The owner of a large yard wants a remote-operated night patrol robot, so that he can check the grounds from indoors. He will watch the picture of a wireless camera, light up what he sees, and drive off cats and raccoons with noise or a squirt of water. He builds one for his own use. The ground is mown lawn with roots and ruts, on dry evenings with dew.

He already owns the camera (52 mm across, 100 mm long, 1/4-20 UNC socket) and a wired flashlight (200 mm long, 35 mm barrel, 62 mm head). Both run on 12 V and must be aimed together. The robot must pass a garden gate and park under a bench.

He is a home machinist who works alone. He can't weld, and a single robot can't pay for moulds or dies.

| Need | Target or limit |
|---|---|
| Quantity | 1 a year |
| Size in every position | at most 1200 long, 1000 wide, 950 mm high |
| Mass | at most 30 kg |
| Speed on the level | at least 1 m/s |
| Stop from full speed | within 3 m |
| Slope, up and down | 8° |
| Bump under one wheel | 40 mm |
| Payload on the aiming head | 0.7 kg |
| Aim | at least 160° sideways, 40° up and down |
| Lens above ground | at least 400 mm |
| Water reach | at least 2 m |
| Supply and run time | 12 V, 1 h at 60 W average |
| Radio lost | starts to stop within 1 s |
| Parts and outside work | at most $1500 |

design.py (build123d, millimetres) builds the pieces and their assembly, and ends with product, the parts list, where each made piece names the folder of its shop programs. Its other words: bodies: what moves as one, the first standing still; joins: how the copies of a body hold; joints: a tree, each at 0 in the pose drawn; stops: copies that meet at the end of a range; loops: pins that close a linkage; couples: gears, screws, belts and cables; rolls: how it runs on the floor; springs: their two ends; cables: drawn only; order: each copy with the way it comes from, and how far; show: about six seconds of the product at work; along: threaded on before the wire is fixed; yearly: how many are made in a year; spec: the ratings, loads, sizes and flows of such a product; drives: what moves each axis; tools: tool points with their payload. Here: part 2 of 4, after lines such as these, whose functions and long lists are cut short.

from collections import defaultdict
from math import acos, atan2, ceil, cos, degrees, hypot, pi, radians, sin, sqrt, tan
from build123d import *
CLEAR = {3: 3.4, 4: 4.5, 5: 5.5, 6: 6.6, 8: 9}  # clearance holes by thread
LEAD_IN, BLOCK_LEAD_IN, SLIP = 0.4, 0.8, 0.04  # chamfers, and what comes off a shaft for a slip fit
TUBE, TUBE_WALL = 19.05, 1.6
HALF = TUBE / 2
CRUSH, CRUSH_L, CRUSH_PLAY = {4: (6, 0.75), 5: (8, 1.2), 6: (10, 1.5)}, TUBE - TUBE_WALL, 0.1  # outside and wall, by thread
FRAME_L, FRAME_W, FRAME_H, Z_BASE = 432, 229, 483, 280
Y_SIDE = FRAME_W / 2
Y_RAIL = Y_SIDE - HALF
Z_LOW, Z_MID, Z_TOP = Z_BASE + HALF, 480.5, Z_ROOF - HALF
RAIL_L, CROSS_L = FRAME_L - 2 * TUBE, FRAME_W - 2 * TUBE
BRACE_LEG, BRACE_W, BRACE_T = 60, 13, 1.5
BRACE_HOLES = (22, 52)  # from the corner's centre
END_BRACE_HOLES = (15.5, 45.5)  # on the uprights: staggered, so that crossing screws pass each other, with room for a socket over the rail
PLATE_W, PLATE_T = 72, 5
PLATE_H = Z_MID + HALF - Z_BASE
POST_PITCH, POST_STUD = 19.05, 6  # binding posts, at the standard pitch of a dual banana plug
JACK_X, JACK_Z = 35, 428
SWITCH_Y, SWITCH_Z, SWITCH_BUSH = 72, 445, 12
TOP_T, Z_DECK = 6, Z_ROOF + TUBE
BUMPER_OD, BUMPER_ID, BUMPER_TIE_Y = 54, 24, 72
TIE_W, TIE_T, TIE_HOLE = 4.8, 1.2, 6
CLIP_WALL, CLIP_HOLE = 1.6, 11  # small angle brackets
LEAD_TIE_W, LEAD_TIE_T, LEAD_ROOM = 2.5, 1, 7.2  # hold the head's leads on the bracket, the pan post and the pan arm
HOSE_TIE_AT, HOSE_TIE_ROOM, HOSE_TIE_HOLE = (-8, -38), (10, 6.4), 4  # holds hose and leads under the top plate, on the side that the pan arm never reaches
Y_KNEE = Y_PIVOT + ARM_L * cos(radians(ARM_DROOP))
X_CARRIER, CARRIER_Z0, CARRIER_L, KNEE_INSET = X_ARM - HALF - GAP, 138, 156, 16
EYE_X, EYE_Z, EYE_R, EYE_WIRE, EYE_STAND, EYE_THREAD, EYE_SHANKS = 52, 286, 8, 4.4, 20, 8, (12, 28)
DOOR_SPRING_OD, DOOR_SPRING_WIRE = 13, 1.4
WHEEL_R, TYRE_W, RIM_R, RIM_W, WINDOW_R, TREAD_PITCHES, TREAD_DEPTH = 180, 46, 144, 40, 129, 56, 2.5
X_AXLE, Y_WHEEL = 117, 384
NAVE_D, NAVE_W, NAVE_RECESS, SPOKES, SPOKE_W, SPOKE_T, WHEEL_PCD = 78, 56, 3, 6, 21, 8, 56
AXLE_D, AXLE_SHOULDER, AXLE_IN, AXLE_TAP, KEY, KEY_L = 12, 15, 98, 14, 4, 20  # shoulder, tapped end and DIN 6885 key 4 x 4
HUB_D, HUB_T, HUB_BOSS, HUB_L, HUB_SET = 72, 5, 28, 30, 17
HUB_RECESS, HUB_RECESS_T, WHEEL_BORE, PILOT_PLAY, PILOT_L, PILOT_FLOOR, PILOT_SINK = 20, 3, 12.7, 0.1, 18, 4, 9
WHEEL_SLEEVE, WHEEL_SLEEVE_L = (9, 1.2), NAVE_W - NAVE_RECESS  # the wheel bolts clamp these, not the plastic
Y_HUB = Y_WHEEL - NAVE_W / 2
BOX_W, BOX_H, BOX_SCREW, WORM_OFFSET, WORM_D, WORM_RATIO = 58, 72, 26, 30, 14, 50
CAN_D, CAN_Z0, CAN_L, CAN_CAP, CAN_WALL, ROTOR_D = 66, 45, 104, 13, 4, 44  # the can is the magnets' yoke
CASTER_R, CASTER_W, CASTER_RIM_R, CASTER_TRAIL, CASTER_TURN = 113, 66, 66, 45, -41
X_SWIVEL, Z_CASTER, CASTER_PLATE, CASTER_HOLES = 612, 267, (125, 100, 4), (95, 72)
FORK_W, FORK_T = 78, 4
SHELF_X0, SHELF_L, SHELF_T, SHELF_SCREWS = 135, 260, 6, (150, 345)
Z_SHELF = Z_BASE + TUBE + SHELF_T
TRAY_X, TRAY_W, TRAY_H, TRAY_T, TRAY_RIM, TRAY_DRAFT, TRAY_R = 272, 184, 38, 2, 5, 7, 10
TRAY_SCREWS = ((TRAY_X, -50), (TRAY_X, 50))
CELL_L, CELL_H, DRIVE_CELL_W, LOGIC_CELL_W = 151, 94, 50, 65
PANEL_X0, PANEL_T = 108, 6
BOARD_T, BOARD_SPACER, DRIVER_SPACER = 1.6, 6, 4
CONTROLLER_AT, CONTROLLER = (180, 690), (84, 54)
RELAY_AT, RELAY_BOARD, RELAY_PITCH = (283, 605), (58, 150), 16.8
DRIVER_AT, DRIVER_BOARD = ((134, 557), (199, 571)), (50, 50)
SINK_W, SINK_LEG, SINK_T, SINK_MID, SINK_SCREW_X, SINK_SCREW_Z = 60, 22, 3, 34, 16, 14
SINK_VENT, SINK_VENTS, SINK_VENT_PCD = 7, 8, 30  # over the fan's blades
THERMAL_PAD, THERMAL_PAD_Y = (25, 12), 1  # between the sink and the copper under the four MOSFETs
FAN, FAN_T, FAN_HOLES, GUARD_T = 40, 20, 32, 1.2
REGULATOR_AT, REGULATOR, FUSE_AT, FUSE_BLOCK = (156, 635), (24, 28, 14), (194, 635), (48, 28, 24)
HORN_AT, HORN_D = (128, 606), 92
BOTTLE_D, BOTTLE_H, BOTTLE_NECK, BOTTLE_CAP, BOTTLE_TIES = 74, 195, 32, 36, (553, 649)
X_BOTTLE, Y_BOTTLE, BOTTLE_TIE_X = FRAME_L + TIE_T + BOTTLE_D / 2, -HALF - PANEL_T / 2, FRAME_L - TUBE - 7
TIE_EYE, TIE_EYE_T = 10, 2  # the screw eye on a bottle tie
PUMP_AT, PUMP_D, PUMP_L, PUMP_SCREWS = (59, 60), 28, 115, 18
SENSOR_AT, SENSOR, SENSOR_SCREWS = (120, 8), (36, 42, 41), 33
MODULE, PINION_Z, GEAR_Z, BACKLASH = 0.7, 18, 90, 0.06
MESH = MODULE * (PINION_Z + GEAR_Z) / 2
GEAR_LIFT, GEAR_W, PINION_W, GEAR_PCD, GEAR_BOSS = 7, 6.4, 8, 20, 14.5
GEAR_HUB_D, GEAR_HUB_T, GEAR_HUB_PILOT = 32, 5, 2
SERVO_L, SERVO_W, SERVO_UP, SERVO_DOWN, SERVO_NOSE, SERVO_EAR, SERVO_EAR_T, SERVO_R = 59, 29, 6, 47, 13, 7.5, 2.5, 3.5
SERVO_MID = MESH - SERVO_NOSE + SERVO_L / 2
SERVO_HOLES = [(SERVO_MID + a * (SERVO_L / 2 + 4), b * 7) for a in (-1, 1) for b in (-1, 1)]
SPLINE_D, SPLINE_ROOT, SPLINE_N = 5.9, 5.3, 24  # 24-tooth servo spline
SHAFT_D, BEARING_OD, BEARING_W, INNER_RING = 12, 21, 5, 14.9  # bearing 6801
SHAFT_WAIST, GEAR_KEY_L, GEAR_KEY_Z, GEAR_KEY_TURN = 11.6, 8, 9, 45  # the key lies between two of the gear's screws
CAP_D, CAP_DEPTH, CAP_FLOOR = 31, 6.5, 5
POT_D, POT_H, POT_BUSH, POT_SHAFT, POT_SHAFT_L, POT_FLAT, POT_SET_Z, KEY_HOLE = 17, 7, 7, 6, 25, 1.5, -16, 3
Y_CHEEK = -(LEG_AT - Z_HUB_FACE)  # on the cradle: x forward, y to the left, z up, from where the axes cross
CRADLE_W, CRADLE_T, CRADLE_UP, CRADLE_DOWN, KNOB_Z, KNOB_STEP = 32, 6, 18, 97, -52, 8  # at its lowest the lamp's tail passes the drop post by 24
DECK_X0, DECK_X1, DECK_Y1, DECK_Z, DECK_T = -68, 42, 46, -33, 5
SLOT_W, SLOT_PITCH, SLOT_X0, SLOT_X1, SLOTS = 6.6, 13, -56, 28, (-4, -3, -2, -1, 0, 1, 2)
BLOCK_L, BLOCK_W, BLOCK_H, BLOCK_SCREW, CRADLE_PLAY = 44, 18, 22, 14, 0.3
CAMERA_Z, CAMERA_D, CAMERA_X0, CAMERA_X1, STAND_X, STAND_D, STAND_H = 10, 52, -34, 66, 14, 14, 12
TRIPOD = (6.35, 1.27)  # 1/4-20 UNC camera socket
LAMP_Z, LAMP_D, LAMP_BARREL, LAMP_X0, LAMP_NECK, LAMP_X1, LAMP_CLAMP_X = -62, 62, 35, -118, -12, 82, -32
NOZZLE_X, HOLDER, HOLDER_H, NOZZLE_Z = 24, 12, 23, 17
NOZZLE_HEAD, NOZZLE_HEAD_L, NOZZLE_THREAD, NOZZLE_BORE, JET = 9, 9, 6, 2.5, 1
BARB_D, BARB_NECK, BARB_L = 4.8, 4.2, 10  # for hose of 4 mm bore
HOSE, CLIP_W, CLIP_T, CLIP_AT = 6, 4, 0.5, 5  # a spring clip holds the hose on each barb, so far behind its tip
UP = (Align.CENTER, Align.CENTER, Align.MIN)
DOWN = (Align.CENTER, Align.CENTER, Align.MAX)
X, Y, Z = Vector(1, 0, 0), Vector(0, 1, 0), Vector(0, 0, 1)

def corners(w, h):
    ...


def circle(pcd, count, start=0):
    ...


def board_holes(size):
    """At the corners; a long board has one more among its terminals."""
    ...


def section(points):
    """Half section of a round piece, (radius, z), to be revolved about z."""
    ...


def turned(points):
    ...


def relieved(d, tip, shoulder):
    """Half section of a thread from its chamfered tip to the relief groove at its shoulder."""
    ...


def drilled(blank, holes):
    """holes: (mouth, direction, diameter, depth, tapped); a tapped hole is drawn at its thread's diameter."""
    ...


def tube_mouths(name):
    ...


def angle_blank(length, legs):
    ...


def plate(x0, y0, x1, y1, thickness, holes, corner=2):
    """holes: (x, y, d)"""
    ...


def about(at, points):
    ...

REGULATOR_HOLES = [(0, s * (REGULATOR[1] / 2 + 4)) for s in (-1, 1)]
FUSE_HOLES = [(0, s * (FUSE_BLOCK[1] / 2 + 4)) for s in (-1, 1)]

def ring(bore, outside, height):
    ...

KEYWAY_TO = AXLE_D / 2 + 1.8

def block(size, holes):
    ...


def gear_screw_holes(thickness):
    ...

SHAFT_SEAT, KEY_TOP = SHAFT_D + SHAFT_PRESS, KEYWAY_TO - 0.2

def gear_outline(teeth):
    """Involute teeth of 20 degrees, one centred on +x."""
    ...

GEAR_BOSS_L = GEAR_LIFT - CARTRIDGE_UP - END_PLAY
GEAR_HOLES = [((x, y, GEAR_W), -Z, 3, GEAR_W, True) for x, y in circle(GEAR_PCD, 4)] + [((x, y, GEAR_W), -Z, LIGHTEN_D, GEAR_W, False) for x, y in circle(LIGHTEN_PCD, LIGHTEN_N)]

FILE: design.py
def make_head_gear():
    with BuildPart() as gear:
        extrude(gear_outline(GEAR_Z), GEAR_W, dir=Z)
        Cylinder(GEAR_BOSS / 2, GEAR_BOSS_L, align=DOWN)
        Hole(SHAFT_D / 2)
        with Locations(Rot(0, 0, GEAR_KEY_TURN)):
            Box(KEYWAY_TO, KEY, 2 * GEAR_W, align=(Align.MIN, Align.CENTER, Align.CENTER), mode=Mode.SUBTRACT)
    return drilled(gear.part, GEAR_HOLES)


def spline_outline(play=0):
    return [(((SPLINE_ROOT if k % 2 else SPLINE_D) + play) / 2 * cos(pi * k / SPLINE_N), ((SPLINE_ROOT if k % 2 else SPLINE_D) + play) / 2 * sin(pi * k / SPLINE_N)) for k in range(2 * SPLINE_N)]


SPLINE_MOUTH = SPLINE_D + LEAD_IN


def make_pinion():
    with BuildPart() as pinion:
        extrude(gear_outline(PINION_Z), PINION_W, dir=Z)
        with BuildSketch():
            Polygon(*spline_outline(SLIP), align=None)
        extrude(amount=PINION_W, mode=Mode.SUBTRACT)
        Cone(SPLINE_MOUTH / 2, 0, SPLINE_MOUTH / 2, align=UP, mode=Mode.SUBTRACT)
    return pinion.part


HUB_TOP = GEAR_HUB_T + GEAR_HUB_PILOT


def make_gear_hub():
    """Centred on the shaft's end; its spigot centres the pan foot or the cradle's cheek."""
    pilot, spigot, bore, r = SHAFT_D / 2, (SHAFT_D - SLIP) / 2, CLEAR[5] / 2, GEAR_HUB_D / 2
    return drilled(turned([(pilot, 0), (r, 0), (r, GEAR_HUB_T), (spigot, GEAR_HUB_T), (spigot, HUB_TOP - LEAD_IN), (spigot - LEAD_IN, HUB_TOP), (bore, HUB_TOP), (bore, GEAR_HUB_PILOT),
                           (pilot, GEAR_HUB_PILOT)]), gear_screw_holes(GEAR_HUB_T))


CHEEK_HOLES = (gear_screw_holes(CRADLE_T) + [((0, 0, CRADLE_T), -Z, SHAFT_D, CRADLE_T, False)]
               + [((KNOB_Z - k * KNOB_STEP, 0, CRADLE_T), -Z, 5, CRADLE_T, True) for k in range(3)])  # three heights for the platform


def cheek_blank():
    return plate(-CRADLE_DOWN, -CRADLE_W / 2, CRADLE_UP, CRADLE_W / 2, CRADLE_T, [], 4)


def make_cradle_cheek():
    return drilled(cheek_blank(), CHEEK_HOLES)


Y_BLOCK = Y_CHEEK + BLOCK_W / 2
BLOCK_SCREWS = [(s * BLOCK_SCREW, CRADLE_T / 2) for s in (-1, 1)]
KNOB_ON_BLOCK = KNOB_Z - (DECK_Z - DECK_T - BLOCK_H)
BLOCK_HOLES = [((x, y, BLOCK_H), -Z, 4, 9, True) for x, y in BLOCK_SCREWS] + [((0, BLOCK_W / 2, KNOB_ON_BLOCK), -Y, CLEAR[5], BLOCK_W - CRADLE_T, False)]


def make_cradle_block():
    with BuildPart() as piece:
        Box(BLOCK_L, BLOCK_W, BLOCK_H, align=UP)
        with Locations((0, -BLOCK_W / 2, 0)):
            Box(CRADLE_W + CRADLE_PLAY, 2 * CRADLE_T, BLOCK_H, align=UP, mode=Mode.SUBTRACT)
    return drilled(piece.part, BLOCK_HOLES)


def make_platform():
    with BuildPart() as platform:
        with BuildSketch() as outline:
            with Locations((DECK_X0, Y_CHEEK)):
                Rectangle(DECK_X1 - DECK_X0, DECK_Y1 - Y_CHEEK, align=Align.MIN)
            with Locations((0, Y_CHEEK)):
                Rectangle(CRADLE_W + 2, 2 * CRADLE_T + 1, mode=Mode.SUBTRACT)
            fillet(outline.vertices(), 1.5)
            with Locations(*[((SLOT_X0 + SLOT_X1) / 2, k * SLOT_PITCH) for k in SLOTS]):
                SlotCenterToCenter(SLOT_X1 - SLOT_X0, SLOT_W, mode=Mode.SUBTRACT)
            with Locations(*about((0, Y_BLOCK), BLOCK_SCREWS)):
                Circle(CLEAR[4] / 2, mode=Mode.SUBTRACT)
        extrude(amount=DECK_T)
    return platform.part


def make_camera_stand():
    return ring(CLEAR[6], STAND_D, STAND_H)


HOLDER_HOLES = [((0, 0, 0), Z, 5, 9.5, True), ((HOLDER / 2, 0, NOZZLE_Z), -X, NOZZLE_THREAD, HOLDER, True)]


def make_nozzle_holder():
    return block((HOLDER, HOLDER, HOLDER_H), HOLDER_HOLES)


NOZZLE_TAIL = -HOLDER - BARB_L
BARB_Z, JET_Z = NOZZLE_TAIL + 4, NOZZLE_HEAD_L - 5


def make_nozzle():
    head, barb, bore = NOZZLE_HEAD / 2, BARB_D / 2, NOZZLE_BORE / 2
    cone = (bore - JET / 2) / tan(radians(59))
    return turned([(bore, NOZZLE_TAIL), (barb - 0.4, NOZZLE_TAIL), (barb, BARB_Z), (BARB_NECK / 2, BARB_Z), (BARB_NECK / 2, -HOLDER), *relieved(NOZZLE_THREAD, -HOLDER, 0), (head, 0),
                   (head, NOZZLE_HEAD_L - 4), (head - 2.5, NOZZLE_HEAD_L), (JET / 2, NOZZLE_HEAD_L), (JET / 2, JET_Z + cone), (bore, JET_Z)])


# ---------------------------------------------------------------- boards and their mounts
def bare_board(size):
    return plate(-size[0] / 2, -size[1] / 2, size[0] / 2, size[1] / 2, BOARD_T, [(x, y, 3.2) for x, y in board_holes(size)])


def make_controller_board():
    return bare_board(CONTROLLER)


def make_relay_board():
    return bare_board(RELAY_BOARD)


def make_driver_board():
    return bare_board(DRIVER_BOARD)


SINK_L, SINK_LEGS = DRIVER_BOARD[0], (SINK_W, SINK_LEG, SINK_T)
FAN_SCREWS = corners(FAN_HOLES, FAN_HOLES)[::3]
SINK_HOLES = ([((x, y, 0), Z, 3, SINK_T, True) for x, y in about((SINK_L / 2, SINK_MID), board_holes(DRIVER_BOARD) + FAN_SCREWS)]
              + [((x, y, 0), Z, SINK_VENT, SINK_T, False) for x, y in about((SINK_L / 2, SINK_MID), circle(SINK_VENT_PCD, SINK_VENTS)) if abs(y - SINK_MID) > 1]
              + [((SINK_L / 2 + s * SINK_SCREW_X, 0, SINK_SCREW_Z), Y, 3, SINK_T, True) for s in (-1, 1)])


def make_driver_sink():
    return drilled(angle_blank(SINK_L, SINK_LEGS), SINK_HOLES)


# ---------------------------------------------------------------- standard parts
PAN_HEADS = {3: (5.6, 2.4), 4: (8, 3.1), 5: (9.5, 3.7), TRIPOD[0]: (12, 3.6)}
CAP_HEADS = {3: (5.5, 3, 2.5), 4: (7, 4, 3), 5: (8.5, 5, 4)}
BOLT_HEADS, SET_KEYS = {6: (10, 4), 8: (13, 5.3)}, {3: 1.5, 5: 2.5}
NUTS = {3: (5.5, 2.4, 4), 4: (7, 3.2, 5), 5: (8, 4.7, 6.2), 6: (10, 5.2, 7), 8: (13, 6.8, 9.2)}  # across flats, height, height with nylon insert


def hexagon(flats):
    with BuildSketch() as sketch:
        RegularPolygon(flats / 2, 6, major_radius=False)
    return sketch.sketch


def shank(d, length):
    return section([(0, 0), (d / 2, 0), (d / 2, d / 10 - length), (0.4 * d, -length), (0, -length)])


def make_pan_screw(d, length):
    head, high = PAN_HEADS[d]
    with BuildPart() as screw:
        Cylinder(head / 2, high, align=UP)
        fillet(screw.edges().group_by(Axis.Z)[-1], 0.55 * high)
        revolve(shank(d, length), Axis.Z)
        with Locations((0, 0, high)):
            Box(0.5 * head, 0.12 * head, high, mode=Mode.SUBTRACT)
            Box(0.12 * head, 0.5 * head, high, mode=Mode.SUBTRACT)
    return screw.part


def socket_screw(d, length, head, high, key, edge):
    with BuildPart() as screw:
        Cylinder(head / 2, high, align=UP)
        fillet(screw.edges().group_by(Axis.Z)[-1], edge)
        revolve(shank(d, length), Axis.Z)
        extrude(Pos(0, 0, high) * hexagon(key), -0.55 * high, mode=Mode.SUBTRACT)
    return screw.part


def make_cap_screw(d, length):
    return socket_screw(d, length, *CAP_HEADS[d], 0.3)


def make_wheel_bolt(length):
    return socket_screw(6, length, 10.5, 3.3, 4, 2.7)


def make_bolt(d, length):
    flats, high = BOLT_HEADS[d]
    with BuildPart() as bolt:
        extrude(hexagon(flats), high)
        revolve(shank(d, length), Axis.Z)
    return bolt.part


def make_set_screw(d, length):
    with BuildPart() as screw:
        revolve(shank(d, length), Axis.Z)
        extrude(hexagon(SET_KEYS[d]), -0.46 * d, mode=Mode.SUBTRACT)
    return screw.part


def make_nut(d, nylon=False):
    flats, high, total = NUTS[d]
    with BuildPart() as nut:
        extrude(hexagon(flats), high)
        if nylon:
            with Locations((0, 0, high)):
                Cone(0.47 * flats, 0.4 * flats, total - high, align=UP)
        Hole(d / 2)
    return nut.part


def make_key(length):
    with BuildPart() as key:
        with BuildSketch(Plane.YZ):
            SlotOverall(length, KEY, rotation=90)
        extrude(amount=-KEY)
    return key.part


def make_eye_bolt(length):
    """Bent wire eye: the shank points to -z from the jam nut's face, the eye lies in x-z."""
    with BuildPart() as bolt:
        with Locations((0, 0, EYE_STAND)):
            Torus(EYE_R, EYE_WIRE / 2, rotation=(90, 0, 0))
        Cylinder(EYE_WIRE / 2 - 0.2, EYE_STAND - EYE_R, align=UP)
        with Locations((0, 0, EYE_THREAD)):
            Cylinder(5 / 2, length + EYE_THREAD, align=DOWN)
    return bolt.part


LOOP_R = (DOOR_SPRING_OD - DOOR_SPRING_WIRE) / 2


def make_door_spring(span):
    """Close-wound extension spring; span: between the centres of its full loops."""
    # Its coils are drawn as one tube
    r, wire = DOOR_SPRING_OD / 2, DOOR_SPRING_WIRE
    with BuildPart() as spring:
        revolve(section([(0, LOOP_R - 0.2), (r, LOOP_R - 0.2), (r, span - LOOP_R + 0.2), (0, span - LOOP_R + 0.2), (0, span - LOOP_R - wire), (r - wire, span - LOOP_R - wire),
                         (r - wire, LOOP_R + wire), (0, LOOP_R + wire)]), Axis.Z)
        Torus(LOOP_R, wire / 2, rotation=(0, 90, 0))
        with Locations((0, 0, span)):
            Torus(LOOP_R, wire / 2, rotation=(90, 0, 0))
    return spring.part


def tie(inside, width=TIE_W, thickness=TIE_T):
    """A cable tie drawn tight round a sketch, its head on the +y side."""
    with BuildPart() as band:
        with BuildSketch():
            add(inside)
            offset(amount=thickness)
            add(inside, mode=Mode.SUBTRACT)
        extrude(amount=width / 2, both=True)
        with Locations((0, inside.bounding_box().max.Y + thickness / 2, 0)):
            Box(width + 2, width, width + 2, align=(Align.CENTER, Align.MIN, Align.CENTER))
    return band.part


def make_bumper_tie():
    with BuildSketch() as inside:
        Circle(BUMPER_OD / 2)
    return tie(inside.sketch)


def make_bottle_tie():
    """Its head has an eye, which is screwed to the panel; the two strands from there to the bottle are drawn as one"""
    r, reach, face = BOTTLE_D / 2, X_BOTTLE - BOTTLE_TIE_X, -PANEL_T / 2
    with BuildPart() as band:
        Cylinder(r + TIE_T, TIE_W)
        with BuildSketch(Plane.XZ.offset(-face)):
            with Locations((-reach, 0)):
                Circle(TIE_EYE / 2)
                Rectangle(reach, TIE_W + 2, align=(Align.MIN, Align.CENTER))
                Circle(CLEAR[4] / 2, mode=Mode.SUBTRACT)
        extrude(amount=TIE_EYE_T)
        Hole(r)
    return band.part


def make_cell_tie(width):
    below = TRAY_T + SHELF_T
    with BuildSketch() as inside:
        with Locations((0, (CELL_H - below) / 2)):
            Rectangle(width, CELL_H + below)
    return tie(inside.sketch)


def make_lead_tie():
    with BuildSketch() as inside:
        with Locations((0, -CLIP_WALL / 2)):
            Rectangle(LEAD_ROOM, LEAD_ROOM + CLIP_WALL)
    return tie(inside.sketch, LEAD_TIE_W, LEAD_TIE_T)


def make_hose_tie():
    width, room = HOSE_TIE_ROOM
    with BuildSketch() as inside:
        with Locations((0, (room - TOP_T) / 2)):
            Rectangle(width, room + TOP_T)
    return tie(inside.sketch, LEAD_TIE_W, LEAD_TIE_T)


def make_hose_clip():
    with BuildPart() as clip:
        Cylinder(HOSE / 2 + CLIP_T, CLIP_W)
        with PolarLocations(HOSE / 2 + 1.5, 2, -25, 100):
            Box(3, CLIP_T, CLIP_W / 2)
        Hole(HOSE / 2)
    return clip.part


LUG_T, LUG_REACH, LUG_AXIS = 0.8, 19, 2
LUG_BARREL, HEAVY_BARREL = 5, 6.6  # for leads to 2.5 and to 6 mm2


def make_ring_terminal(stud, barrel):
    with BuildPart() as terminal:
        with BuildSketch():
            Circle(stud)
            Rectangle(12, 0.6 * barrel, align=(Align.MIN, Align.CENTER))
            Circle((stud + 0.3) / 2, mode=Mode.SUBTRACT)
        extrude(amount=LUG_T)
        with Locations((8, 0, LUG_AXIS)):
            Cylinder(barrel / 2, LUG_REACH - 8, rotation=(0, 90, 0), align=UP)
    return terminal.part


# ---------------------------------------------------------------- bought units: wheel, along z, the outer side up
def make_wheel():
    rim, nave = RIM_W / 2, NAVE_W / 2
    with BuildPart() as wheel:
        with BuildSketch() as web:
            Circle(RIM_R - 4)
            Circle(WINDOW_R, mode=Mode.SUBTRACT)
            Circle(NAVE_D / 2 - 1)
            with PolarLocations(0, SPOKES):
                Polygon((20, -SPOKE_W / 2 - 2), (WINDOW_R + 4, -SPOKE_W / 2 + 2), (WINDOW_R + 4, SPOKE_W / 2 - 2), (20, SPOKE_W / 2 + 2), align=None)
            fillet([v for v in web.vertices() if abs(hypot(v.X, v.Y) - WINDOW_R) < 0.01], 15)
        extrude(amount=SPOKE_T / 2, both=True)
        revolve(section([(RIM_R, -rim), (RIM_R, rim), (RIM_R - 3, rim), (RIM_R - 5, 8), (WINDOW_R + 3, 3), (WINDOW_R + 3, -3), (RIM_R - 5, -8), (RIM_R - 3, -rim)]), Axis.Z)
        face = nave - NAVE_RECESS
        revolve(section([(0, -nave), (NAVE_D / 2, -nave), (NAVE_D / 2, nave), (NAVE_D / 2 - 4, nave), (NAVE_D / 2 - 4, face), (21, face), (21, nave - 1), (18, nave - 1), (18, face + 1),
                         (11, face + 1), (11, nave + 1), (0, nave + 1)]), Axis.Z)
        for k in range(SPOKES):
            rib = Plane.XZ.rotated((0, 0, 360 * k / SPOKES))
            with BuildSketch(rib):
                Polygon((NAVE_D / 2 - 2, -17), (RIM_R - 2, -12), (RIM_R - 2, 12), (NAVE_D / 2 - 2, 17), align=None)
            extrude(amount=1.75, both=True)
            for side in (-1, 1):
                with BuildSketch(rib.offset(side * 8)):
                    Polygon((NAVE_D / 2 - 3, 3), (NAVE_D / 2 + 13, 3), (NAVE_D / 2 - 3, 17), align=None)
                extrude(amount=1, both=True)
        Hole(WHEEL_BORE / 2)
        with Locations(*circle(WHEEL_PCD, 4, 45)):
            Hole((WHEEL_SLEEVE[0] + CRUSH_PLAY) / 2)
    return wheel.part


def tread_block(points, r):
    with BuildPart() as lug:
        with BuildSketch(Plane.YZ.offset(r)):
            Polygon(*points, align=None)
        extrude(amount=-2 * TREAD_DEPTH)
    return lug.part


def make_tyre():
    half, base, pitch = TYRE_W / 2, WHEEL_R - TREAD_DEPTH, 2 * pi * WHEEL_R / TREAD_PITCHES
    long, wide = pitch / 2 - 1.6, 5.9
    diamond = lambda z: [(-long, z), (0, z - wide), (long, z), (0, z + wide)]
    with BuildPart() as tyre:
        with BuildSketch(Plane.XZ):
            with BuildLine():
                Polyline((RIM_R + 3, half - 1), (RIM_R, RIM_W / 2), (RIM_R, -RIM_W / 2), (RIM_R + 3, 1 - half))
                for s in (-1, 1):
                    ThreePointArc((RIM_R + 3, s * (half - 1)), (RIM_R + 14, s * half), (base - 3, s * (half - 3)))
                Polyline((base - 3, half - 3), (base, half - 7), (base, 7 - half), (base - 3, 3 - half))
            make_face()
        revolve(axis=Axis.Z)
        centre, row = tread_block(diamond(0), WHEEL_R), [tread_block(diamond(s * 7.2), WHEEL_R - 0.3) for s in (-1, 1)]
        shoulders = []
        for s in (-1, 1):
            with BuildPart(mode=Mode.PRIVATE) as shoulder:
                with BuildSketch(Plane.YZ.offset(WHEEL_R - 0.8)):
                    Polygon(*[(y, s * z) for y, z in ((-long, 14.4), (0, 14.4 - wide), (long, 14.4), (long - 1.5, half - 0.8), (1.5 - long, half - 0.8))][::s], align=None)
                extrude(amount=-12)
                chamfer(shoulder.edges().group_by(Axis.X)[-1].sort_by(Axis.Z)[-(s > 0)], 2.5)
            shoulders.append(shoulder.part)
        step = 360 / TREAD_PITCHES
        add([Rot(0, 0, (k + shift) * step) * lug for k in range(TREAD_PITCHES) for shift, lugs in ((0, [centre, *shoulders]), (0.5, row)) for lug in lugs])
    return tyre.part


# ---------------------------------------------------------------- worm gearmotor: output along y, motor upright, mounting face toward -x
BOX_FACE, COVER_T, WORM_WHEEL_R = X_CARRIER - X_AXLE, 7, WORM_OFFSET - WORM_D / 2
BOX_TAPS = [((BOX_FACE, 0, s * BOX_SCREW), X, 6, 11, True) for s in (-1, 1)]
HUB_FACE = Y_HUB - Y_KNEE
AXLE_OUT = HUB_FACE - HUB_RECESS_T - 0.5  # it ends short of the pilot
AXLE_TAPS = [((0, 0, AXLE_OUT), -Z, 5, AXLE_TAP, True)]
OUTPUT_BEARING, ROTOR_SHAFT = (28, 7), 8
CAN_Z1 = CAN_Z0 + CAN_L - CAN_CAP
ROTOR_Z0, ROTOR_Z1 = CAN_Z0 + 12, CAN_Z1 - 24
GROMMET_D, GROMMET_H, GROMMET_Z = 10, 2.5, CAN_Z1 - 16  # where the leads enter the can


def make_gearbox():
    body = BOX_W / 2 - COVER_T
    with BuildPart() as box:
        with BuildSketch(Plane.XZ):
            RectangleRounded(BOX_H, BOX_H, 10)
            with Locations((BOX_FACE, 0)):
                Rectangle(12, BOX_H - 2, align=(Align.MIN, Align.CENTER))
        extrude(amount=body, both=True)
        with Locations((WORM_OFFSET, 0, -BOX_H / 2 - 2)):
            Cylinder(16, CAN_Z0 + BOX_H / 2, align=UP)
        with Locations((WORM_OFFSET, 0, CAN_Z0)):
            Cylinder(CAN_D / 2, 7, align=DOWN)
        Cylinder(WORM_WHEEL_R + 3, BOX_W, rotation=(90, 0, 0), mode=Mode.SUBTRACT)
        with Locations((WORM_OFFSET, 0, 0)):
            Cylinder(WORM_D / 2 + 2, 44, mode=Mode.SUBTRACT)
        with Locations((WORM_OFFSET, 0, 2 - BOX_H / 2)):
            Cylinder(ROTOR_SHAFT / 2 + 0.025, CAN_Z0 + BOX_H, align=UP, mode=Mode.SUBTRACT)
    return drilled(box.part, BOX_TAPS)


def make_gearbox_cover():
    with BuildPart() as cover:
        with BuildSketch():
            RectangleRounded(BOX_H, BOX_H, 10)
        extrude(amount=COVER_T - 2)
        with BuildSketch():
            RectangleRounded(BOX_H - 6, BOX_H - 6, 9)
        extrude(amount=COVER_T)
        revolve(section([(0, 0), (21, 0), (21, COVER_T + 1.5), (18, COVER_T + 1.5), (17, COVER_T + 4), (14, COVER_T + 4), (14, COVER_T + 2.5), (11, COVER_T + 2.5), (11, COVER_T + 3.2),
                         (0, COVER_T + 3.2)]), Axis.Z)  # stepped boss, and the shaft seal in it
        with Locations(*[(x, y, COVER_T) for x, y in corners(BOX_H - 20, BOX_H - 20)]):
            Cone(3.5, 2.5, 2.2, align=UP)
        Cylinder(OUTPUT_BEARING[0] / 2, OUTPUT_BEARING[1], align=UP, mode=Mode.SUBTRACT)
        Hole(AXLE_SHOULDER / 2 + 0.5)
    return cover.part


def make_output_bearing():
    return ring(AXLE_SHOULDER + 0.05, *OUTPUT_BEARING)


def make_output_shaft():
    """Along z toward the wheel, with the worm wheel."""
    r, seat, hub, shoulder, wheel = AXLE_D / 2, AXLE_SHOULDER / 2, BOX_W / 2 - COVER_T - 0.1, HUB_FACE - HUB_L, WORM_WHEEL_R - 0.2
    key = make_key(KEY_L)
    with BuildPart() as shaft:
        revolve(section([(0, 3 - AXLE_IN), (2, -AXLE_IN), (r - 1, -AXLE_IN), (r, 1 - AXLE_IN), (r, -BOX_W / 2 - 3), (seat, -BOX_W / 2 - 3), (seat, -hub), (seat + 2, -hub), (seat + 2, -8), (wheel, -8),
                         (wheel, 8), (seat + 2, 8), (seat + 2, hub), (seat, hub), (seat, shoulder), (r, shoulder), (r, AXLE_OUT - 1), (r - 1, AXLE_OUT), (0, AXLE_OUT)]), Axis.Z)
        with Locations((KEY_TOP, 0, HUB_FACE - HUB_SET)):
            add(key, mode=Mode.SUBTRACT)
    return drilled(shaft.part, AXLE_TAPS)


def make_motor_can():
    with BuildPart() as can:
        Cylinder(CAN_D / 2, CAN_Z1 - CAN_Z0, align=UP)
        with Locations(Plane((0, 0, GROMMET_Z - CAN_Z0), z_dir=-X)):
            Cylinder(GROMMET_D / 2, CAN_D / 2 + GROMMET_H, align=UP)
        Hole(CAN_D / 2 - CAN_WALL)
    return can.part


def make_motor_magnet():
    with BuildPart() as magnet:
        revolve(section([(ROTOR_D / 2 + 0.6, 0), (CAN_D / 2 - CAN_WALL, 0), (CAN_D / 2 - CAN_WALL, ROTOR_Z1 - ROTOR_Z0), (ROTOR_D / 2 + 0.6, ROTOR_Z1 - ROTOR_Z0)]), Axis.Z, 140)
    return magnet.part


def make_motor_cap():
    with BuildPart() as cap:
        Cylinder(CAN_D / 2, CAN_CAP, align=UP)
        fillet(cap.edges().group_by(Axis.Z)[-1], 2.5)
        with Locations((0, 0, CAN_CAP)):
            Cylinder(14, 1, align=DOWN, mode=Mode.SUBTRACT)
            Cylinder(13, 2)  # the bearing's cover
            Cylinder(2, 2.6)
        for s in (-1, 1):
            with Locations((s * (CAN_D / 2 - 4), 0, CAN_CAP)):
                Box(16, 13, 12, mode=Mode.SUBTRACT)
                Cylinder(3.5, 3, align=DOWN, mode=Mode.SUBTRACT)
            with Locations((s * (CAN_D / 2 - 6), 0, CAN_CAP - 6)):
                Cone(4, 3, 3, align=UP)
            with Locations((s * 16.2, 0, 0)):
                Box(12, 7, 14, align=DOWN)  # brush holders
        Cylinder(ROTOR_SHAFT / 2 + 0.025, CAN_CAP - 3, align=UP, mode=Mode.SUBTRACT)
    return cap.part


def make_armature():
    r, worm, rotor, foot, top = ROTOR_SHAFT / 2, WORM_D / 2, ROTOR_D / 2, 2.1 - BOX_H / 2, CAN_Z1 + CAN_CAP - 3.1
    return turned([(0, foot), (r, foot), (r, -18), (worm, -18), (worm, 18), (r, 18), (r, ROTOR_Z0 - 8), (rotor - 5, ROTOR_Z0 - 8), (rotor - 3, ROTOR_Z0), (rotor, ROTOR_Z0), (rotor, ROTOR_Z1),
                   (rotor - 3, ROTOR_Z1), (rotor - 5, ROTOR_Z1 + 8), (10, ROTOR_Z1 + 8), (10, CAN_Z1 - 2), (r, CAN_Z1 - 2), (r, top), (0, top)])


# ---------------------------------------------------------------- swivel caster: origin on the swivel axis at the floor, trailing toward +x
Z_RACE = Z_CASTER - CASTER_PLATE[2] - 8
CROWN_H, KINGPIN, CASTER_AXLE = 10, 16, 12


def make_caster_plate():
    length, width, t = CASTER_PLATE
    with BuildPart() as top:
        with Locations((0, 0, Z_CASTER - t)):
            add(plate(-length / 2, -width / 2, length / 2, width / 2, t, [(x, y, 8.5) for x, y in corners(*CASTER_HOLES)], 8))
        under = Z_RACE - CROWN_H - 0.2
        revolve(section([(0, Z_CASTER - t), (38, Z_CASTER - t), (43, Z_RACE + 3), (43, Z_RACE), (KINGPIN / 2, Z_RACE), (KINGPIN / 2, under), (20, under), (18, under - 4), (0, under - 4)]), Axis.Z)
    return top.part


def make_caster_fork():
    top, outer = Z_RACE - 0.1, FORK_W / 2 + FORK_T
    with BuildPart() as fork:
        revolve(section([(KINGPIN / 2 + 0.04, top), (45, top), (45, top - 4), (41, top - CROWN_H), (KINGPIN / 2 + 0.04, top - CROWN_H)]), Axis.Z)
        for s in (-1, 1):
            with BuildSketch(Plane.XZ.offset(s * (outer - FORK_T / 2))):
                Polygon((-26, top - 3), (-24, top - 30), (CASTER_TRAIL - 23.5, CASTER_R - 9), (CASTER_TRAIL + 23.5, CASTER_R + 9), (28, top - 22), (26, top - 3), align=None)
                with Locations((CASTER_TRAIL, CASTER_R)):
                    Circle(25)
            extrude(amount=FORK_T / 2, both=True)
            with Locations((0, s * 36, top - 6.5)):
                Box(50, 12, 6)
            with BuildSketch(Plane.XZ.offset(s * outer)):
                with Locations((CASTER_TRAIL, CASTER_R)):
                    add(hexagon(19))
            extrude(amount=s * 9)
        with Locations((CASTER_TRAIL, 0, CASTER_R)):
            Cylinder(CASTER_AXLE / 2, 2 * outer + 26, rotation=(90, 0, 0))
    return fork.part


def make_caster_rim():
    r, bore, hub = CASTER_RIM_R, CASTER_AXLE / 2 + 0.03, FORK_W / 2 - 0.2
    side = [(bore, hub), (15, hub), (15, 20), (24, 12), (30, 4), (r - 16, 4), (r - 11, 18), (r - 4, 21), (r - 3, 26), (r, 26)]
    with BuildPart() as rim:
        revolve(section(side + [(x, -z) for x, z in side[::-1]]), Axis.Z)
        for x, y in circle(78, 4, 20):
            with BuildSketch(Plane.XY.offset(-10)):
                with Locations((x, y)):
                    add(hexagon(12))
            extrude(amount=20)
    return rim.part


def make_caster_tyre():
    r, half = CASTER_R, CASTER_W / 2
    with BuildPart() as tyre:
        with BuildSketch(Plane.XZ):
            with BuildLine():
                Line((CASTER_RIM_R, -25), (CASTER_RIM_R, 25))
                for s in (-1, 1):
                    ThreePointArc((CASTER_RIM_R, s * 25), (r - 24, s * half), (r - 5, s * 24))
                ThreePointArc((r - 5, -24), (r, 0), (r - 5, 24))
            make_face()
            with Locations(*[(r - abs(z) / 10, z) for z in (-15, -5, 5, 15)]):
                Rectangle(6, 2.4, mode=Mode.SUBTRACT)
        revolve(axis=Axis.Z)
        with PolarLocations(r - 6, 36):
            with Locations((0, 0, 25), (0, 0, -25)):
                Box(9, 4, 9, mode=Mode.SUBTRACT)
    return tyre.part


# ---------------------------------------------------------------- bought units on the frame
def cell(width, terminals):
    with BuildPart() as battery:
        with BuildSketch():
            RectangleRounded(width, CELL_L, 2)
        extrude(amount=CELL_H)
        with BuildSketch(Plane.XY.offset(CELL_H - 12)):  # seam of the lid
            Rectangle(width + 2, CELL_L + 2)
            RectangleRounded(width - 1.2, CELL_L - 1.2, 1.4, mode=Mode.SUBTRACT)
        extrude(amount=1, mode=Mode.SUBTRACT)
        with Locations(*[(x, y, CELL_H) for x, y in terminals]):
            Box(6.3, 0.8, BLADE_H, align=UP)
    return battery.part


BLADE_H, DRIVE_BLADES, LOGIC_BLADES = 6, ((0, -64), (0, 64)), ((-18, 20), (18, 20))


def make_drive_battery():
    return cell(DRIVE_CELL_W, DRIVE_BLADES)


def make_logic_battery():
    return cell(LOGIC_CELL_W, LOGIC_BLADES)


def make_bottle():
    # Drawn empty, without its 0.7 kg of water
    r, neck, shoulder = BOTTLE_D / 2, BOTTLE_NECK / 2, BOTTLE_H - 42
    with BuildPart() as bottle:
        for wall, mode in ((0, Mode.ADD), (0.8, Mode.SUBTRACT)):
            with BuildSketch(Plane.XZ):
                with BuildLine():
                    Polyline((neck - wall, BOTTLE_H - 10), (neck - wall, BOTTLE_H), (0, BOTTLE_H), (0, wall), (r - 5, wall), (r - wall, 5), (r - wall, shoulder))
                    Spline((r - wall, shoulder), (r - 9 - wall, shoulder + 20 - wall), (neck - wall, BOTTLE_H - 10), tangents=((0, 1), (-0.3, 1)))
                make_face()
            revolve(axis=Axis.Z, mode=mode)
    return bottle.part


CAP_PORT_Z, CAP_PORT = BOTTLE_CAP - 5, 20


def make_bottle_cap():
    """With its dip tube, a barb toward -x and a vent"""
    r, plug = BOTTLE_NECK / 2, BOTTLE_NECK / 2 - 0.8
    with BuildPart() as cap:
        revolve(section([(2, 8 - BOTTLE_H), (3, 8 - BOTTLE_H), (3, -10), (plug, -10), (plug, 0), (r + 1, 0), (r + 1, 8), (r - 5, BOTTLE_CAP), (0, BOTTLE_CAP), (0, CAP_PORT_Z + 2), (2, CAP_PORT_Z + 2)]), Axis.Z)
        with Locations(Plane((-2.5, 0, CAP_PORT_Z), z_dir=-X)):
            Cylinder(BARB_D / 2, CAP_PORT - 2.5, align=UP)
        with Locations(Plane((0, 0, CAP_PORT_Z), z_dir=-X)):
            Cylinder(NOZZLE_BORE / 2, CAP_PORT, align=UP, mode=Mode.SUBTRACT)
        with Locations((8, 0)):
            Hole(0.5)
    return cap.part


# The pump hangs up to 220 above the water, so it must prime itself
PUMP_TAPS = [((s * PUMP_SCREWS, 0, 0), -Z, 4, 6, True) for s in (-1, 1)]
PUMP_PORT_Z, PUMP_PORT = -48, PUMP_D / 2 + 12


def make_pump():
    with BuildPart() as pump:
        with BuildSketch():
            SlotCenterToCenter(2 * PUMP_SCREWS, 12)
        extrude(amount=-6)
        Cylinder(PUMP_D / 2 - 3, 36, align=DOWN)
        with Locations((0, 0, -36)):
            Cylinder(PUMP_D / 2, PUMP_L - 36, align=DOWN)
        fillet(pump.edges().group_by(Axis.Z)[0], 2)
        for way in (X, -Y):
            with Locations(Plane((0, 0, PUMP_PORT_Z), z_dir=way)):
                Cylinder(BARB_D / 2, PUMP_PORT, align=UP)
                Cylinder(1.4, PUMP_PORT, align=UP, mode=Mode.SUBTRACT)
        with Locations((0, 0, PUMP_PORT_Z)):
            Cylinder(9, 8, mode=Mode.SUBTRACT)
        with Locations((-4, 0, -PUMP_L), (4, 0, -PUMP_L)):
            Box(0.8, 4.8, 5, align=DOWN)
    return drilled(pump.part, PUMP_TAPS)

SENSOR_TAPS = [((0, s * SENSOR_SCREWS, 0), Z, 4, 6, True) for s in (-1, 1)]


def make_motion_sensor():
    length, width, height = SENSOR
    with BuildPart() as sensor:
        with BuildSketch():
            RectangleRounded(length, width, 8)
        extrude(amount=height)
        fillet(sensor.edges().group_by(Axis.Z)[-1], 1.5)
        with BuildSketch():
            RectangleRounded(length - 10, 2 * SENSOR_SCREWS + 12, 4)
        extrude(amount=6)
        with BuildSketch(Plane.YZ):
            Polygon((-width / 2 - 8, 5), (width / 2 + 8, 5), (width / 2 - 1, 18), (1 - width / 2, 18), align=None)
        extrude(amount=length / 2 - 8, both=True)
    return drilled(sensor.part, SENSOR_TAPS)


HORN_MOUTH = (-46, -10, 64)  # middle of the mouth; z points away from the panel


def make_horn():
    r = HORN_D / 2
    with BuildPart() as horn:
        revolve(section([(0, -16), (3, -16), (3, 0), (10, 0), (10, 4), (22, 6), (24, 15), (r - 8, 19), (r - 6, 25), (r, 25), (r, 33), (r - 4, 36), (0, 36)]), Axis.Z)
        with BuildSketch(Plane.XY.offset(35)):
            with Locations((4, -3)):
                Circle(r - 5)
        extrude(amount=42)
        fillet(horn.edges().group_by(Axis.Z)[-1], 14)
        for x, y, z, high, wide in ((0, -16, 58, 44, 32), (-28, -13, 61, 60, 34), (*HORN_MOUTH, 80, 40)):
            with BuildSketch(Plane.YZ.offset(x)):
                with Locations((y, z)):
                    SlotOverall(high, wide)
        loft()
        with BuildSketch(Plane.YZ.offset(HORN_MOUTH[0])):
            with Locations(HORN_MOUTH[1:]):
                SlotOverall(70, 32)
        extrude(amount=7, mode=Mode.SUBTRACT)
        with Locations((30, 6, 14), (30, -6, 14)):
            Box(16, 6.3, 0.8)
    return horn.part


def make_horn_grille():
    with BuildPart() as grille:
        with BuildSketch(Plane.YZ.offset(HORN_MOUTH[0])):
            with Locations(HORN_MOUTH[1:]):
                SlotOverall(84, 44)
                with GridLocations(8.5, 0, 7, 1):
                    Rectangle(5, 32, mode=Mode.SUBTRACT)
        extrude(amount=-5)
        fillet(grille.faces().sort_by(Axis.X)[0].outer_wire().edges(), 2.5)
    return grille.part


def eared_box(size, holes):
    with BuildPart() as box:
        Box(*size, align=UP)
        Box(9, 2 * holes[1][1] + 8, 2, align=UP)
        with Locations(*holes):
            Hole(CLEAR[3] / 2)
    return box.part


def make_servo_regulator():
    with BuildPart() as regulator:
        add(eared_box(REGULATOR, REGULATOR_HOLES))
        with Locations((0, 0, REGULATOR[2])):
            with GridLocations(0, 5, 1, 5):
                Box(REGULATOR[0], 2.5, 6, mode=Mode.SUBTRACT)
    return regulator.part


FUSE_TABS = [(s * (FUSE_BLOCK[0] / 2 + 5), y, 18) for y in (-7, 7) for s in (-1, 1)]


def make_fuse_block():
    with BuildPart() as fuses:
        add(eared_box(FUSE_BLOCK, FUSE_HOLES))
        with Locations((0, -7, FUSE_BLOCK[2]), (0, 7, FUSE_BLOCK[2])):
            Box(19, 5, 6, align=UP)
        with Locations(*[(x * 0.9, y, z) for x, y, z in FUSE_TABS]):
            Box(6, 6.3, 0.8)
    return fuses.part


def make_fan():
    with BuildPart() as fan:
        with BuildSketch():
            RectangleRounded(FAN, FAN, 3)
            Circle(FAN / 2 - 1.5, mode=Mode.SUBTRACT)
            with Locations(*corners(FAN_HOLES, FAN_HOLES)):
                Circle(CLEAR[3] / 2, mode=Mode.SUBTRACT)
        extrude(amount=FAN_T)
        Cylinder(10, FAN_T - 2, align=UP)
        Box(FAN - 2, 2, 2, align=UP)
        Box(2, FAN - 2, 2, align=UP)
        with Locations((0, 0, FAN_T / 2)):
            with PolarLocations(13.3, 7):
                Box(8.4, 1, 12, rotation=(40, 0, 0))
    return fan.part


def make_fan_guard():
    with BuildPart() as guard:
        with BuildSketch():
            for r in (18, 12, 6):
                Circle(r)
                Circle(r - GUARD_T, mode=Mode.SUBTRACT)
            for turn in (-45, 45):
                Rectangle(FAN_HOLES * sqrt(2), GUARD_T, rotation=turn)
            with Locations(*corners(FAN_HOLES, FAN_HOLES)):
                Circle(3.2)
                Circle(CLEAR[3] / 2, mode=Mode.SUBTRACT)
        extrude(amount=GUARD_T)
    return guard.part


def make_thermal_pad():
    return block((*THERMAL_PAD, DRIVER_SPACER), [])


JACK_H, JACK_STUD = 14, 20


def make_binding_post():
    return turned([(0, -JACK_STUD), (POST_STUD / 2, -JACK_STUD), (POST_STUD / 2, 0), (6, 0), (6, 3), (4, 3), (4, 4), (5.5, 4), (5, JACK_H), (2, JACK_H), (2, 2), (0, 2)])


def make_banana_plug():
    with BuildPart() as plug:
        with BuildSketch():
            SlotCenterToCenter(POST_PITCH, 10)
        extrude(amount=22)
        with Locations(*[(0, 0, z) for z in (0, 10, 20)]):
            Box(POST_PITCH, 12, 2, align=UP)  # ribs
        with Locations((-POST_PITCH / 2, 0), (POST_PITCH / 2, 0)):
            Cylinder(6.5, 24, align=UP)
            Cylinder(2, 11, align=DOWN)
        with Locations((-POST_PITCH / 2, 0, 24), (POST_PITCH / 2, 0, 24)):
            Hole(2.5, 4)
    return plug.part


SWITCH_BODY, SWITCH_PIVOT = (18, 30, 20), 8
SWITCH_TABS = [(x, y, -PLATE_T - SWITCH_BODY[2] - 3) for x, y in corners(10, 20)]


def make_main_switch():
    with BuildPart() as switch:
        with Locations((0, 0, -PLATE_T)):
            Box(*SWITCH_BODY, align=DOWN)
            Cylinder(SWITCH_BUSH / 2, PLATE_T + SWITCH_PIVOT, align=UP)
        with Locations(*SWITCH_TABS):
            Box(0.8, 6.3, 8)
        with Locations((0, 0, SWITCH_PIVOT - 2)):
            Sphere(4.05, mode=Mode.SUBTRACT)
    return switch.part


def make_switch_lever():
    with BuildPart() as lever:
        Sphere(4)
        Cone(1.5, 2.2, 16, align=UP)
    return lever.part


def make_switch_nut():
    with BuildPart() as nut:
        extrude(hexagon(14), 2.5)
        Hole(SWITCH_BUSH / 2)
    return nut.part


# ---------------------------------------------------------------- bought units on the head
SERVO_SEAMS = (7 - SERVO_DOWN, -8)


def make_servo():
    with BuildPart() as servo:
        with BuildSketch(Plane.XY.offset(-SERVO_DOWN)):
            with Locations((SERVO_MID, 0)):
                RectangleRounded(SERVO_L, SERVO_W, SERVO_R)
        extrude(amount=SERVO_DOWN + SERVO_UP)
        chamfer(servo.edges().group_by(Axis.Z)[0] + servo.edges().group_by(Axis.Z)[-1], 1.2)
        for z in SERVO_SEAMS:
            with BuildSketch(Plane.XY.offset(z)):
                with Locations((SERVO_MID, 0)):
                    Rectangle(SERVO_L + 2, SERVO_W + 2)
                    RectangleRounded(SERVO_L - 0.6, SERVO_W - 0.6, SERVO_R - 0.3, mode=Mode.SUBTRACT)
            extrude(amount=0.4, mode=Mode.SUBTRACT)
        with BuildSketch():
            with Locations((SERVO_MID, 0)):
                RectangleRounded(SERVO_L + 2 * SERVO_EAR, SERVO_W - 6, 2)
            with Locations(*SERVO_HOLES):
                Circle(CLEAR[3] / 2, mode=Mode.SUBTRACT)
        extrude(amount=SERVO_EAR_T)
        with Locations((MESH, 0, SERVO_UP)):
            Hole(SPLINE_D / 2 + 0.05, 8)
    return servo.part


SPLINE_TOP = GEAR_LIFT + PINION_W - 0.2


def make_servo_output():
    with BuildPart() as output:
        with BuildSketch(Plane.XY.offset(GEAR_LIFT)):
            Polygon(*spline_outline(), align=None)
        extrude(amount=SPLINE_TOP - GEAR_LIFT)
        revolve(section([(0, SERVO_UP - 7.9), (SPLINE_D / 2, SERVO_UP - 7.9), (SPLINE_D / 2, SERVO_UP + 0.1), (4.5, SERVO_UP + 0.1), (4.5, GEAR_LIFT), (0, GEAR_LIFT)]), Axis.Z)
        with Locations((0, 0, SPLINE_TOP)):
            Hole(3 / 2, 7)
    return output.part


def make_potentiometer():
    r, bush, bore = POT_D / 2, (POT_BUSH - SLIP) / 2, 2.025
    return turned([(0, -POT_H), (r - 1, -POT_H), (r, 1 - POT_H), (r, 0), (bush, 0), (bush, CAP_FLOOR + 1), (bore, CAP_FLOOR + 1), (bore, -1), (6, -1), (6, -4.2), (0, -4.2)])


def make_potentiometer_shaft():
    r, neck = (POT_SHAFT - SLIP) / 2, CAP_FLOOR + 1.1
    with BuildPart() as shaft:
        revolve(section([(0, -4.1), (5.5, -4.1), (5.5, -1.1), (2, -1.1), (2, neck), (r, neck), (r, POT_SHAFT_L - LEAD_IN), (r - LEAD_IN, POT_SHAFT_L), (0, POT_SHAFT_L)]), Axis.Z)
        with Locations((POT_FLAT, 0, POT_SHAFT_L)):
            Box(POT_SHAFT, POT_SHAFT, 12, align=(Align.MIN, Align.CENTER, Align.MAX), mode=Mode.SUBTRACT)
    return shaft.part


def make_knob():
    with BuildPart() as knob:
        revolve(section([(0, -BLOCK_W + 0.5), (2.5, -BLOCK_W + 0.5), (2.5, 0), (7, 0), (7, 5), (12, 5), (13, 6), (13, 12), (10, 15), (0, 16)]), Axis.Z)
        with Locations(*[(x, y, 4) for x, y in circle(30, 8)]):
            Cylinder(3.2, 14, align=UP, mode=Mode.SUBTRACT)
    return knob.part


CAMERA_FOOT, CAMERA_FACE = DECK_Z + STAND_H - CAMERA_Z, CAMERA_X1 - 7


def make_camera():
    """Along x, with sun hood, foot and antenna."""
    r, hood = CAMERA_D / 2, CAMERA_D / 2 + 4
    with BuildPart() as camera:
        with BuildSketch(Plane.YZ.offset(CAMERA_X0 + 6)):
            Circle(hood)
            Circle(hood - 1.5, mode=Mode.SUBTRACT)
        extrude(amount=CAMERA_X1 - CAMERA_X0 + 18)
        with BuildSketch(Plane.XZ):
            Polygon((CAMERA_X0, -hood - 1), (CAMERA_X1 + 30, -hood - 1), (CAMERA_X1 + 30, hood + 1), (CAMERA_X1 + 23, hood + 1), (CAMERA_X1 + 16, 10), (CAMERA_X1, -12), (CAMERA_X0, -12), align=None)
        extrude(amount=CAMERA_D, both=True, mode=Mode.SUBTRACT)
        with BuildSketch(Plane.XY):
            Polygon((CAMERA_X0, 0), (CAMERA_X0, r - 5), (CAMERA_X0 + 5, r), (CAMERA_X1 - 14, r), (CAMERA_X1 - 14, r + 1), (CAMERA_X1, r + 1), (CAMERA_X1, r - 3), (CAMERA_FACE, r - 3), (CAMERA_FACE, 0), align=None)
        revolve(axis=Axis.X)
        with Locations((10, 0, r + 1)):
            Box(60, 8, 4.4)
        with Locations((STAND_X, 0, CAMERA_FOOT)):
            Box(30, 13, 8, align=UP)
            Cylinder(TRIPOD[0] / 2, 7, align=UP, mode=Mode.SUBTRACT)
        with Locations(Location((CAMERA_X0 + 7, 0, r - 2), (0, 6, 0))):
            Cylinder(3.8, 22, align=UP)
            Cylinder(2.8, 67, align=UP)
        with Locations(*[Location((CAMERA_X0 + 7, 0, r - 2), (0, 6, 0)) * Pos(0, 0, z) for z in range(48, 66, 3)]):
            Cylinder(3.2, 1.5, align=UP)  # ribs on the antenna's tip
        with Locations(Plane((CAMERA_FACE, 0, 0), z_dir=X)):
            Cylinder(8.5, 5, align=UP)
        with Locations(Plane((CAMERA_FACE + 5, 0, 0), z_dir=X)):
            Cone(3, 6.5, 3, align=DOWN, mode=Mode.SUBTRACT)
    return camera.part


def make_camera_emitters():
    with BuildPart() as emitters:
        add(ring(17, CAMERA_D - 6, 1))
        with Locations(*[(x, y, 1) for x, y in circle(25, 12) + circle(38, 18)]):
            Cone(2.5, 1.6, 4, align=UP)
    return emitters.part


def make_camera_window():
    return ring(17.2, CAMERA_D - 6, 1)


def make_lamp_barrel():
    r = LAMP_BARREL / 2
    return turned([(0, LAMP_X0), (r - 3, LAMP_X0), (r, LAMP_X0 + 3), (r, LAMP_NECK), (0, LAMP_NECK)])


LAMP_BOWL = LAMP_X1 - 42
LAMP_TAP = [((22.5, 0, 32), -X, 4, 10, True)]  # for the return lead's ring terminal


def make_lamp_head():
    r, neck = LAMP_D / 2, LAMP_BARREL / 2
    with BuildPart() as head:
        revolve(section([(0, LAMP_NECK), (neck + 0.5, LAMP_NECK), (neck + 0.5, 10), (neck + 1.5, 20), (23, 42), (r - 1.5, LAMP_X1 - 16), (r, LAMP_X1 - 14), (r, LAMP_X1 - 1), (r - 1, LAMP_X1),
                         (r - 3.5, LAMP_X1), (r - 3.5, LAMP_X1 - 14), (12, LAMP_BOWL), (0, LAMP_BOWL)]), Axis.Z)
        with Locations(Plane(LAMP_TAP[0][0], z_dir=X)):
            Cylinder(4, 6, align=DOWN)
    return drilled(head.part, LAMP_TAP)


def make_lamp_reflector():
    r = LAMP_D / 2 - 3.5
    with BuildPart() as reflector:
        with BuildSketch(Plane.XZ):
            with BuildLine():
                Polyline((r - 0.5, LAMP_X1 - 4), (r, LAMP_X1 - 4), (r, LAMP_X1 - 14), (12, LAMP_BOWL), (0, LAMP_BOWL), (0, LAMP_BOWL + 18), (3, LAMP_BOWL + 16), (4, LAMP_BOWL + 6), (7, LAMP_BOWL + 6))
                ThreePointArc((7, LAMP_BOWL + 6), (19, LAMP_BOWL + 19), (r - 0.5, LAMP_X1 - 4))
            make_face()
        revolve(axis=Axis.Z)
    return reflector.part


def make_lamp_lens():
    with BuildPart() as lens:
        with Locations((0, 0, LAMP_X1 - 4)):
            Cylinder(LAMP_D / 2 - 3.5, 1.5, align=UP)
    return lens.part


CLAMP_TOP = DECK_Z - DECK_T - LAMP_Z


def make_lamp_clamp():
    r = LAMP_BARREL / 2
    with BuildPart() as clamp:
        with BuildSketch(Plane.YZ):
            Circle(r + 1.5)
            Rectangle(14, CLAMP_TOP, align=(Align.CENTER, Align.MIN))
            Rectangle(7, r + 8, align=(Align.CENTER, Align.MAX))
            Circle(r, mode=Mode.SUBTRACT)
        extrude(amount=6, both=True)
        with Locations((0, 0, CLAMP_TOP)):
            Hole(5 / 2, 6)
    return clamp.part


# ---------------------------------------------------------------- layout: each copy's place and body, in the order of assembly
PLACES, BODIES, JOINS, ORDER = defaultdict(list), defaultdict(list), [], []
JOINTS, LOOPS, STOPS, COUPLES, SPRINGS, DRIVES = [], [], [], [], [], []
BODIES["frame"] = []


def frame_at(origin, x_dir, z_dir):
    return Plane(Vector(origin), x_dir=x_dir, z_dir=z_dir).location


def facing(origin, z_dir):
    return frame_at(origin, X if abs(Vector(z_dir).normalized().X) < 0.9 else Y, z_dir)


def point(place, x=0, y=0, z=0):
    return (place * Location((x, y, z))).position


def pointing(place, way=Z):
    return point(place, *way) - place.position


def put(piece, place, body="frame"):
    PLACES[piece].append(place)
    BODIES[body].append(f"{piece}-{len(PLACES[piece])}")
    return BODIES[body][-1]


def step(copies, way, travel, steps=ORDER, **more):
    steps.append({"put": [copies] if isinstance(copies, str) else list(copies), "from": list(way), "travel": travel, **more})


def fit(piece, place, way, travel, body="frame", steps=ORDER):
    copy = put(piece, place, body)
    step(copy, way, travel, steps)
    return copy


def group(name, steps, way, travel, into=ORDER):
    into.append({"group": name, "steps": steps})
    step("@" + name, way, travel, into)


def fit_tube(piece, place, way, travel):
    """A tube of the frame, with its crush sleeves bonded in on the bench."""
    steps, sleeves = [], defaultdict(list)
    tube = fit(piece, place, way, travel, steps=steps)
    for at, inward, size in tube_mouths(piece):
        if size in CRUSH:
            sleeve = put(f"Crush sleeve {size}", place * facing(at, inward))
            sleeves[tuple(-inward)].append(sleeve)
            JOINS.append([sleeve, tube, "glue"])
    for out, copies in sleeves.items():
        step(copies, pointing(place, out), TUBE, steps)
    group(f"{tube} with sleeves", steps, way, travel)


def from_inside(copy, way, back):
    """Brought in through the open top of the frame."""
    start = PLACES[copy.rpartition("-")[0]][int(copy.rpartition("-")[2]) - 1].position + way * back
    ORDER.append({"put": [copy], "path": [list(way * back), [FRAME_L / 2 - start.X, -start.Y, 0], [0, 0, FRAME_H]]})


def screws(piece, heads, out, body="frame", steps=ORDER, nut=None, grip=0, inside=False):
    """Screws with their heads at these points, facing out; nuts after the grip."""
    length = float(piece.partition(",")[0].rpartition("x")[2])
    copies = [put(piece, facing(at, out), body) for at in heads]
    step(copies, out, length + 2, steps)
    nuts = [put(nut, facing(Vector(at) - out * grip, -out), body) for at in heads if nut]
    if inside:
        for copy in nuts:
            from_inside(copy, -out, length - grip + 0.5)
    elif nuts:
        step(nuts, -out, length - grip + 0.5, steps)
    return copies


def lying(piece, origin, u, v, out, thickness, travel=10):
    """A flat piece on a face, its x and y along u and v."""
    normal = u.cross(v)
    return fit(piece, frame_at(Vector(origin) + out * (thickness if normal.dot(out) < 0 else 0), u, normal), out, travel)


def corner_brace(centre, along, upright, out, end=False):
    """A brace on the frame's face; gives the places of its screws."""
    face = Vector(centre) + out * HALF
    lying("End brace" if end else "Side brace", face, along, upright, out, BRACE_T)
    return [face + out * BRACE_T + along * o for o in BRACE_HOLES] + [face + out * BRACE_T + upright * o for o in (END_BRACE_HOLES if end else BRACE_HOLES)]


def brace_screws(heads, out, covered):
    """Gives back the places that a dark plate covers: their screws come with the plate."""
    screws("Screw M4x25", [at for at in heads if not covered(at)], out, nut="Nut M4, thread lock", grip=BRACE_T + TUBE, inside=True)
    return [at + out * PLATE_T for at in heads if covered(at)]


SIDES = {"left": -1, "right": 1}
X_FRONT, X_REAR = HALF, FRAME_L - HALF
SWITCH_PLACE = frame_at((FRAME_L + BRACE_T + PLATE_T, SWITCH_Y, SWITCH_Z), Y, X)
JACKS = {side: frame_at((JACK_X, s * (Y_SIDE + BRACE_T + PLATE_T), JACK_Z), Z, s * Y) for side, s in SIDES.items()}
JACK_POLES, JACK_LUG_Z = (POST_PITCH / 2, -POST_PITCH / 2), -PLATE_T - NUTS[POST_STUD][1]
JACK_LUGS = {side: [frame_at(point(JACKS[side], x, 0, JACK_LUG_Z), (0.6, 0, -0.8), -s * Y) for x in JACK_POLES] for side, s in SIDES.items()}  # they hang down and back
Z_CELLS = Z_SHELF + TRAY_T


def lay_cage():
    covered = []
    for s in SIDES.values():
        y, out = s * Y_RAIL, s * Y
        fit_tube("Front upright", frame_at((X_FRONT, y, Z_BASE), Z, s * X), out, 30)
        for rail, z in (("Bottom rail", Z_LOW), ("Middle rail", Z_MID), ("Top rail", Z_TOP)):
            fit_tube(rail, frame_at((TUBE, y, z), X, -s * Z), out, 30)
        fit_tube("Rear upright", frame_at((X_REAR, y, Z_BASE), Z, s * X), out, 30)
        heads = [at for x, along in ((X_FRONT, X), (X_REAR, -X)) for z, upright in ((Z_LOW, Z), (Z_MID, Z), (Z_TOP, -Z)) for at in corner_brace((x, y, z), along, upright, out)]
        covered.append(("Side plate", (0, s * (Y_SIDE + BRACE_T), Z_BASE), X, out, brace_screws(heads, out, lambda at: at.X < PLATE_W and at.Z < Z_BASE + PLATE_H)))
        if s < 0:
            for tube, x, z in (("Front cross tube", X_FRONT, Z_LOW), ("Front cross tube", X_FRONT, Z_TOP), ("Rear bottom tube", X_REAR, Z_LOW), ("Rear middle tube", X_REAR, Z_MID), ("Rear top tube", X_REAR, Z_TOP)):
                fit_tube(tube, frame_at((x, -CROSS_L / 2, z), Y, Z), Y, 30)
    for x, out, levels in ((X_FRONT, -X, ((Z_LOW, Z), (Z_TOP, -Z))), (X_REAR, X, ((Z_LOW, Z), (Z_MID, -Z), (Z_TOP, -Z)))):
        heads = [at for s in SIDES.values() for z, upright in levels for at in corner_brace((x, s * Y_RAIL, z), -s * Y, upright, out, end=True)]
        under_plate = brace_screws(heads, out, lambda at: at.X > FRAME_L and at.Y > 0 and at.Z < Z_BASE + PLATE_H)
    covered.append(("Switch plate", (FRAME_L + BRACE_T, Y_SIDE, Z_BASE), -Y, X, under_plate))
    for piece, origin, along, out, heads in covered:
        lying(piece, origin, along, Z, out, PLATE_T)
        screws("Screw M4x35", heads, out, nut="Lock nut M4", grip=PLATE_T + BRACE_T + TUBE, inside=True)
    switch = put("Main switch", SWITCH_PLACE)
    lever = put("Switch lever", SWITCH_PLACE * Location((0, 0, SWITCH_PIVOT - 2), (-10, 0, 0)), "switch lever")
    step([switch, lever], -X, 35)
    fit("Switch nut", SWITCH_PLACE, X, 30)
    hinge("main switch", "frame", "switch lever", point(SWITCH_PLACE, z=SWITCH_PIVOT - 2), Y, range=[0, 20], holds_by=[switch, lever])
    for side, place in JACKS.items():
        out, posts = pointing(place), []
        for piece, x, terminal in zip(("Red binding post", "Black binding post"), JACK_POLES, JACK_LUGS[side]):
            posts.append(fit(piece, place * Pos(x, 0, 0), out, 15))
            for inner, at in (("Nut M6", facing(point(place, x, 0, -PLATE_T), -out)), ("Post ring terminal", terminal), ("Lock nut M6", terminal * Pos(0, 0, LUG_T))):
                from_inside(put(inner, at), -out, 40)
        plug = fit("Banana plug", place * Pos(0, 0, JACK_H), out, 15)
        JOINS.extend([plug, post, "press"] for post in posts)  # its sprung pins are pushed in by hand
    fit("Battery shelf", Pos(0, 0, Z_SHELF - SHELF_T), -Y, FRAME_W + 10)
    for s in SIDES.values():
        screws("Screw M4x35", [(x, s * Y_RAIL, Z_BASE) for x in SHELF_SCREWS], -Z)
        ORDER.append({"put": [put("Lock nut M4", Pos(x, s * Y_RAIL, Z_SHELF)) for x in SHELF_SCREWS], "path": [[0, 0, 12], [0, s * 40, 0]]})
    ORDER.append({"put": [put("Battery tray", Pos(TRAY_X, 0, Z_SHELF))], "path": [[0, 0, 15], [0, -250, 0]]})
    screws("Screw M4x16", [(x, y, Z_CELLS) for x, y in TRAY_SCREWS], Z, nut="Lock nut M4", grip=TRAY_T + SHELF_T)
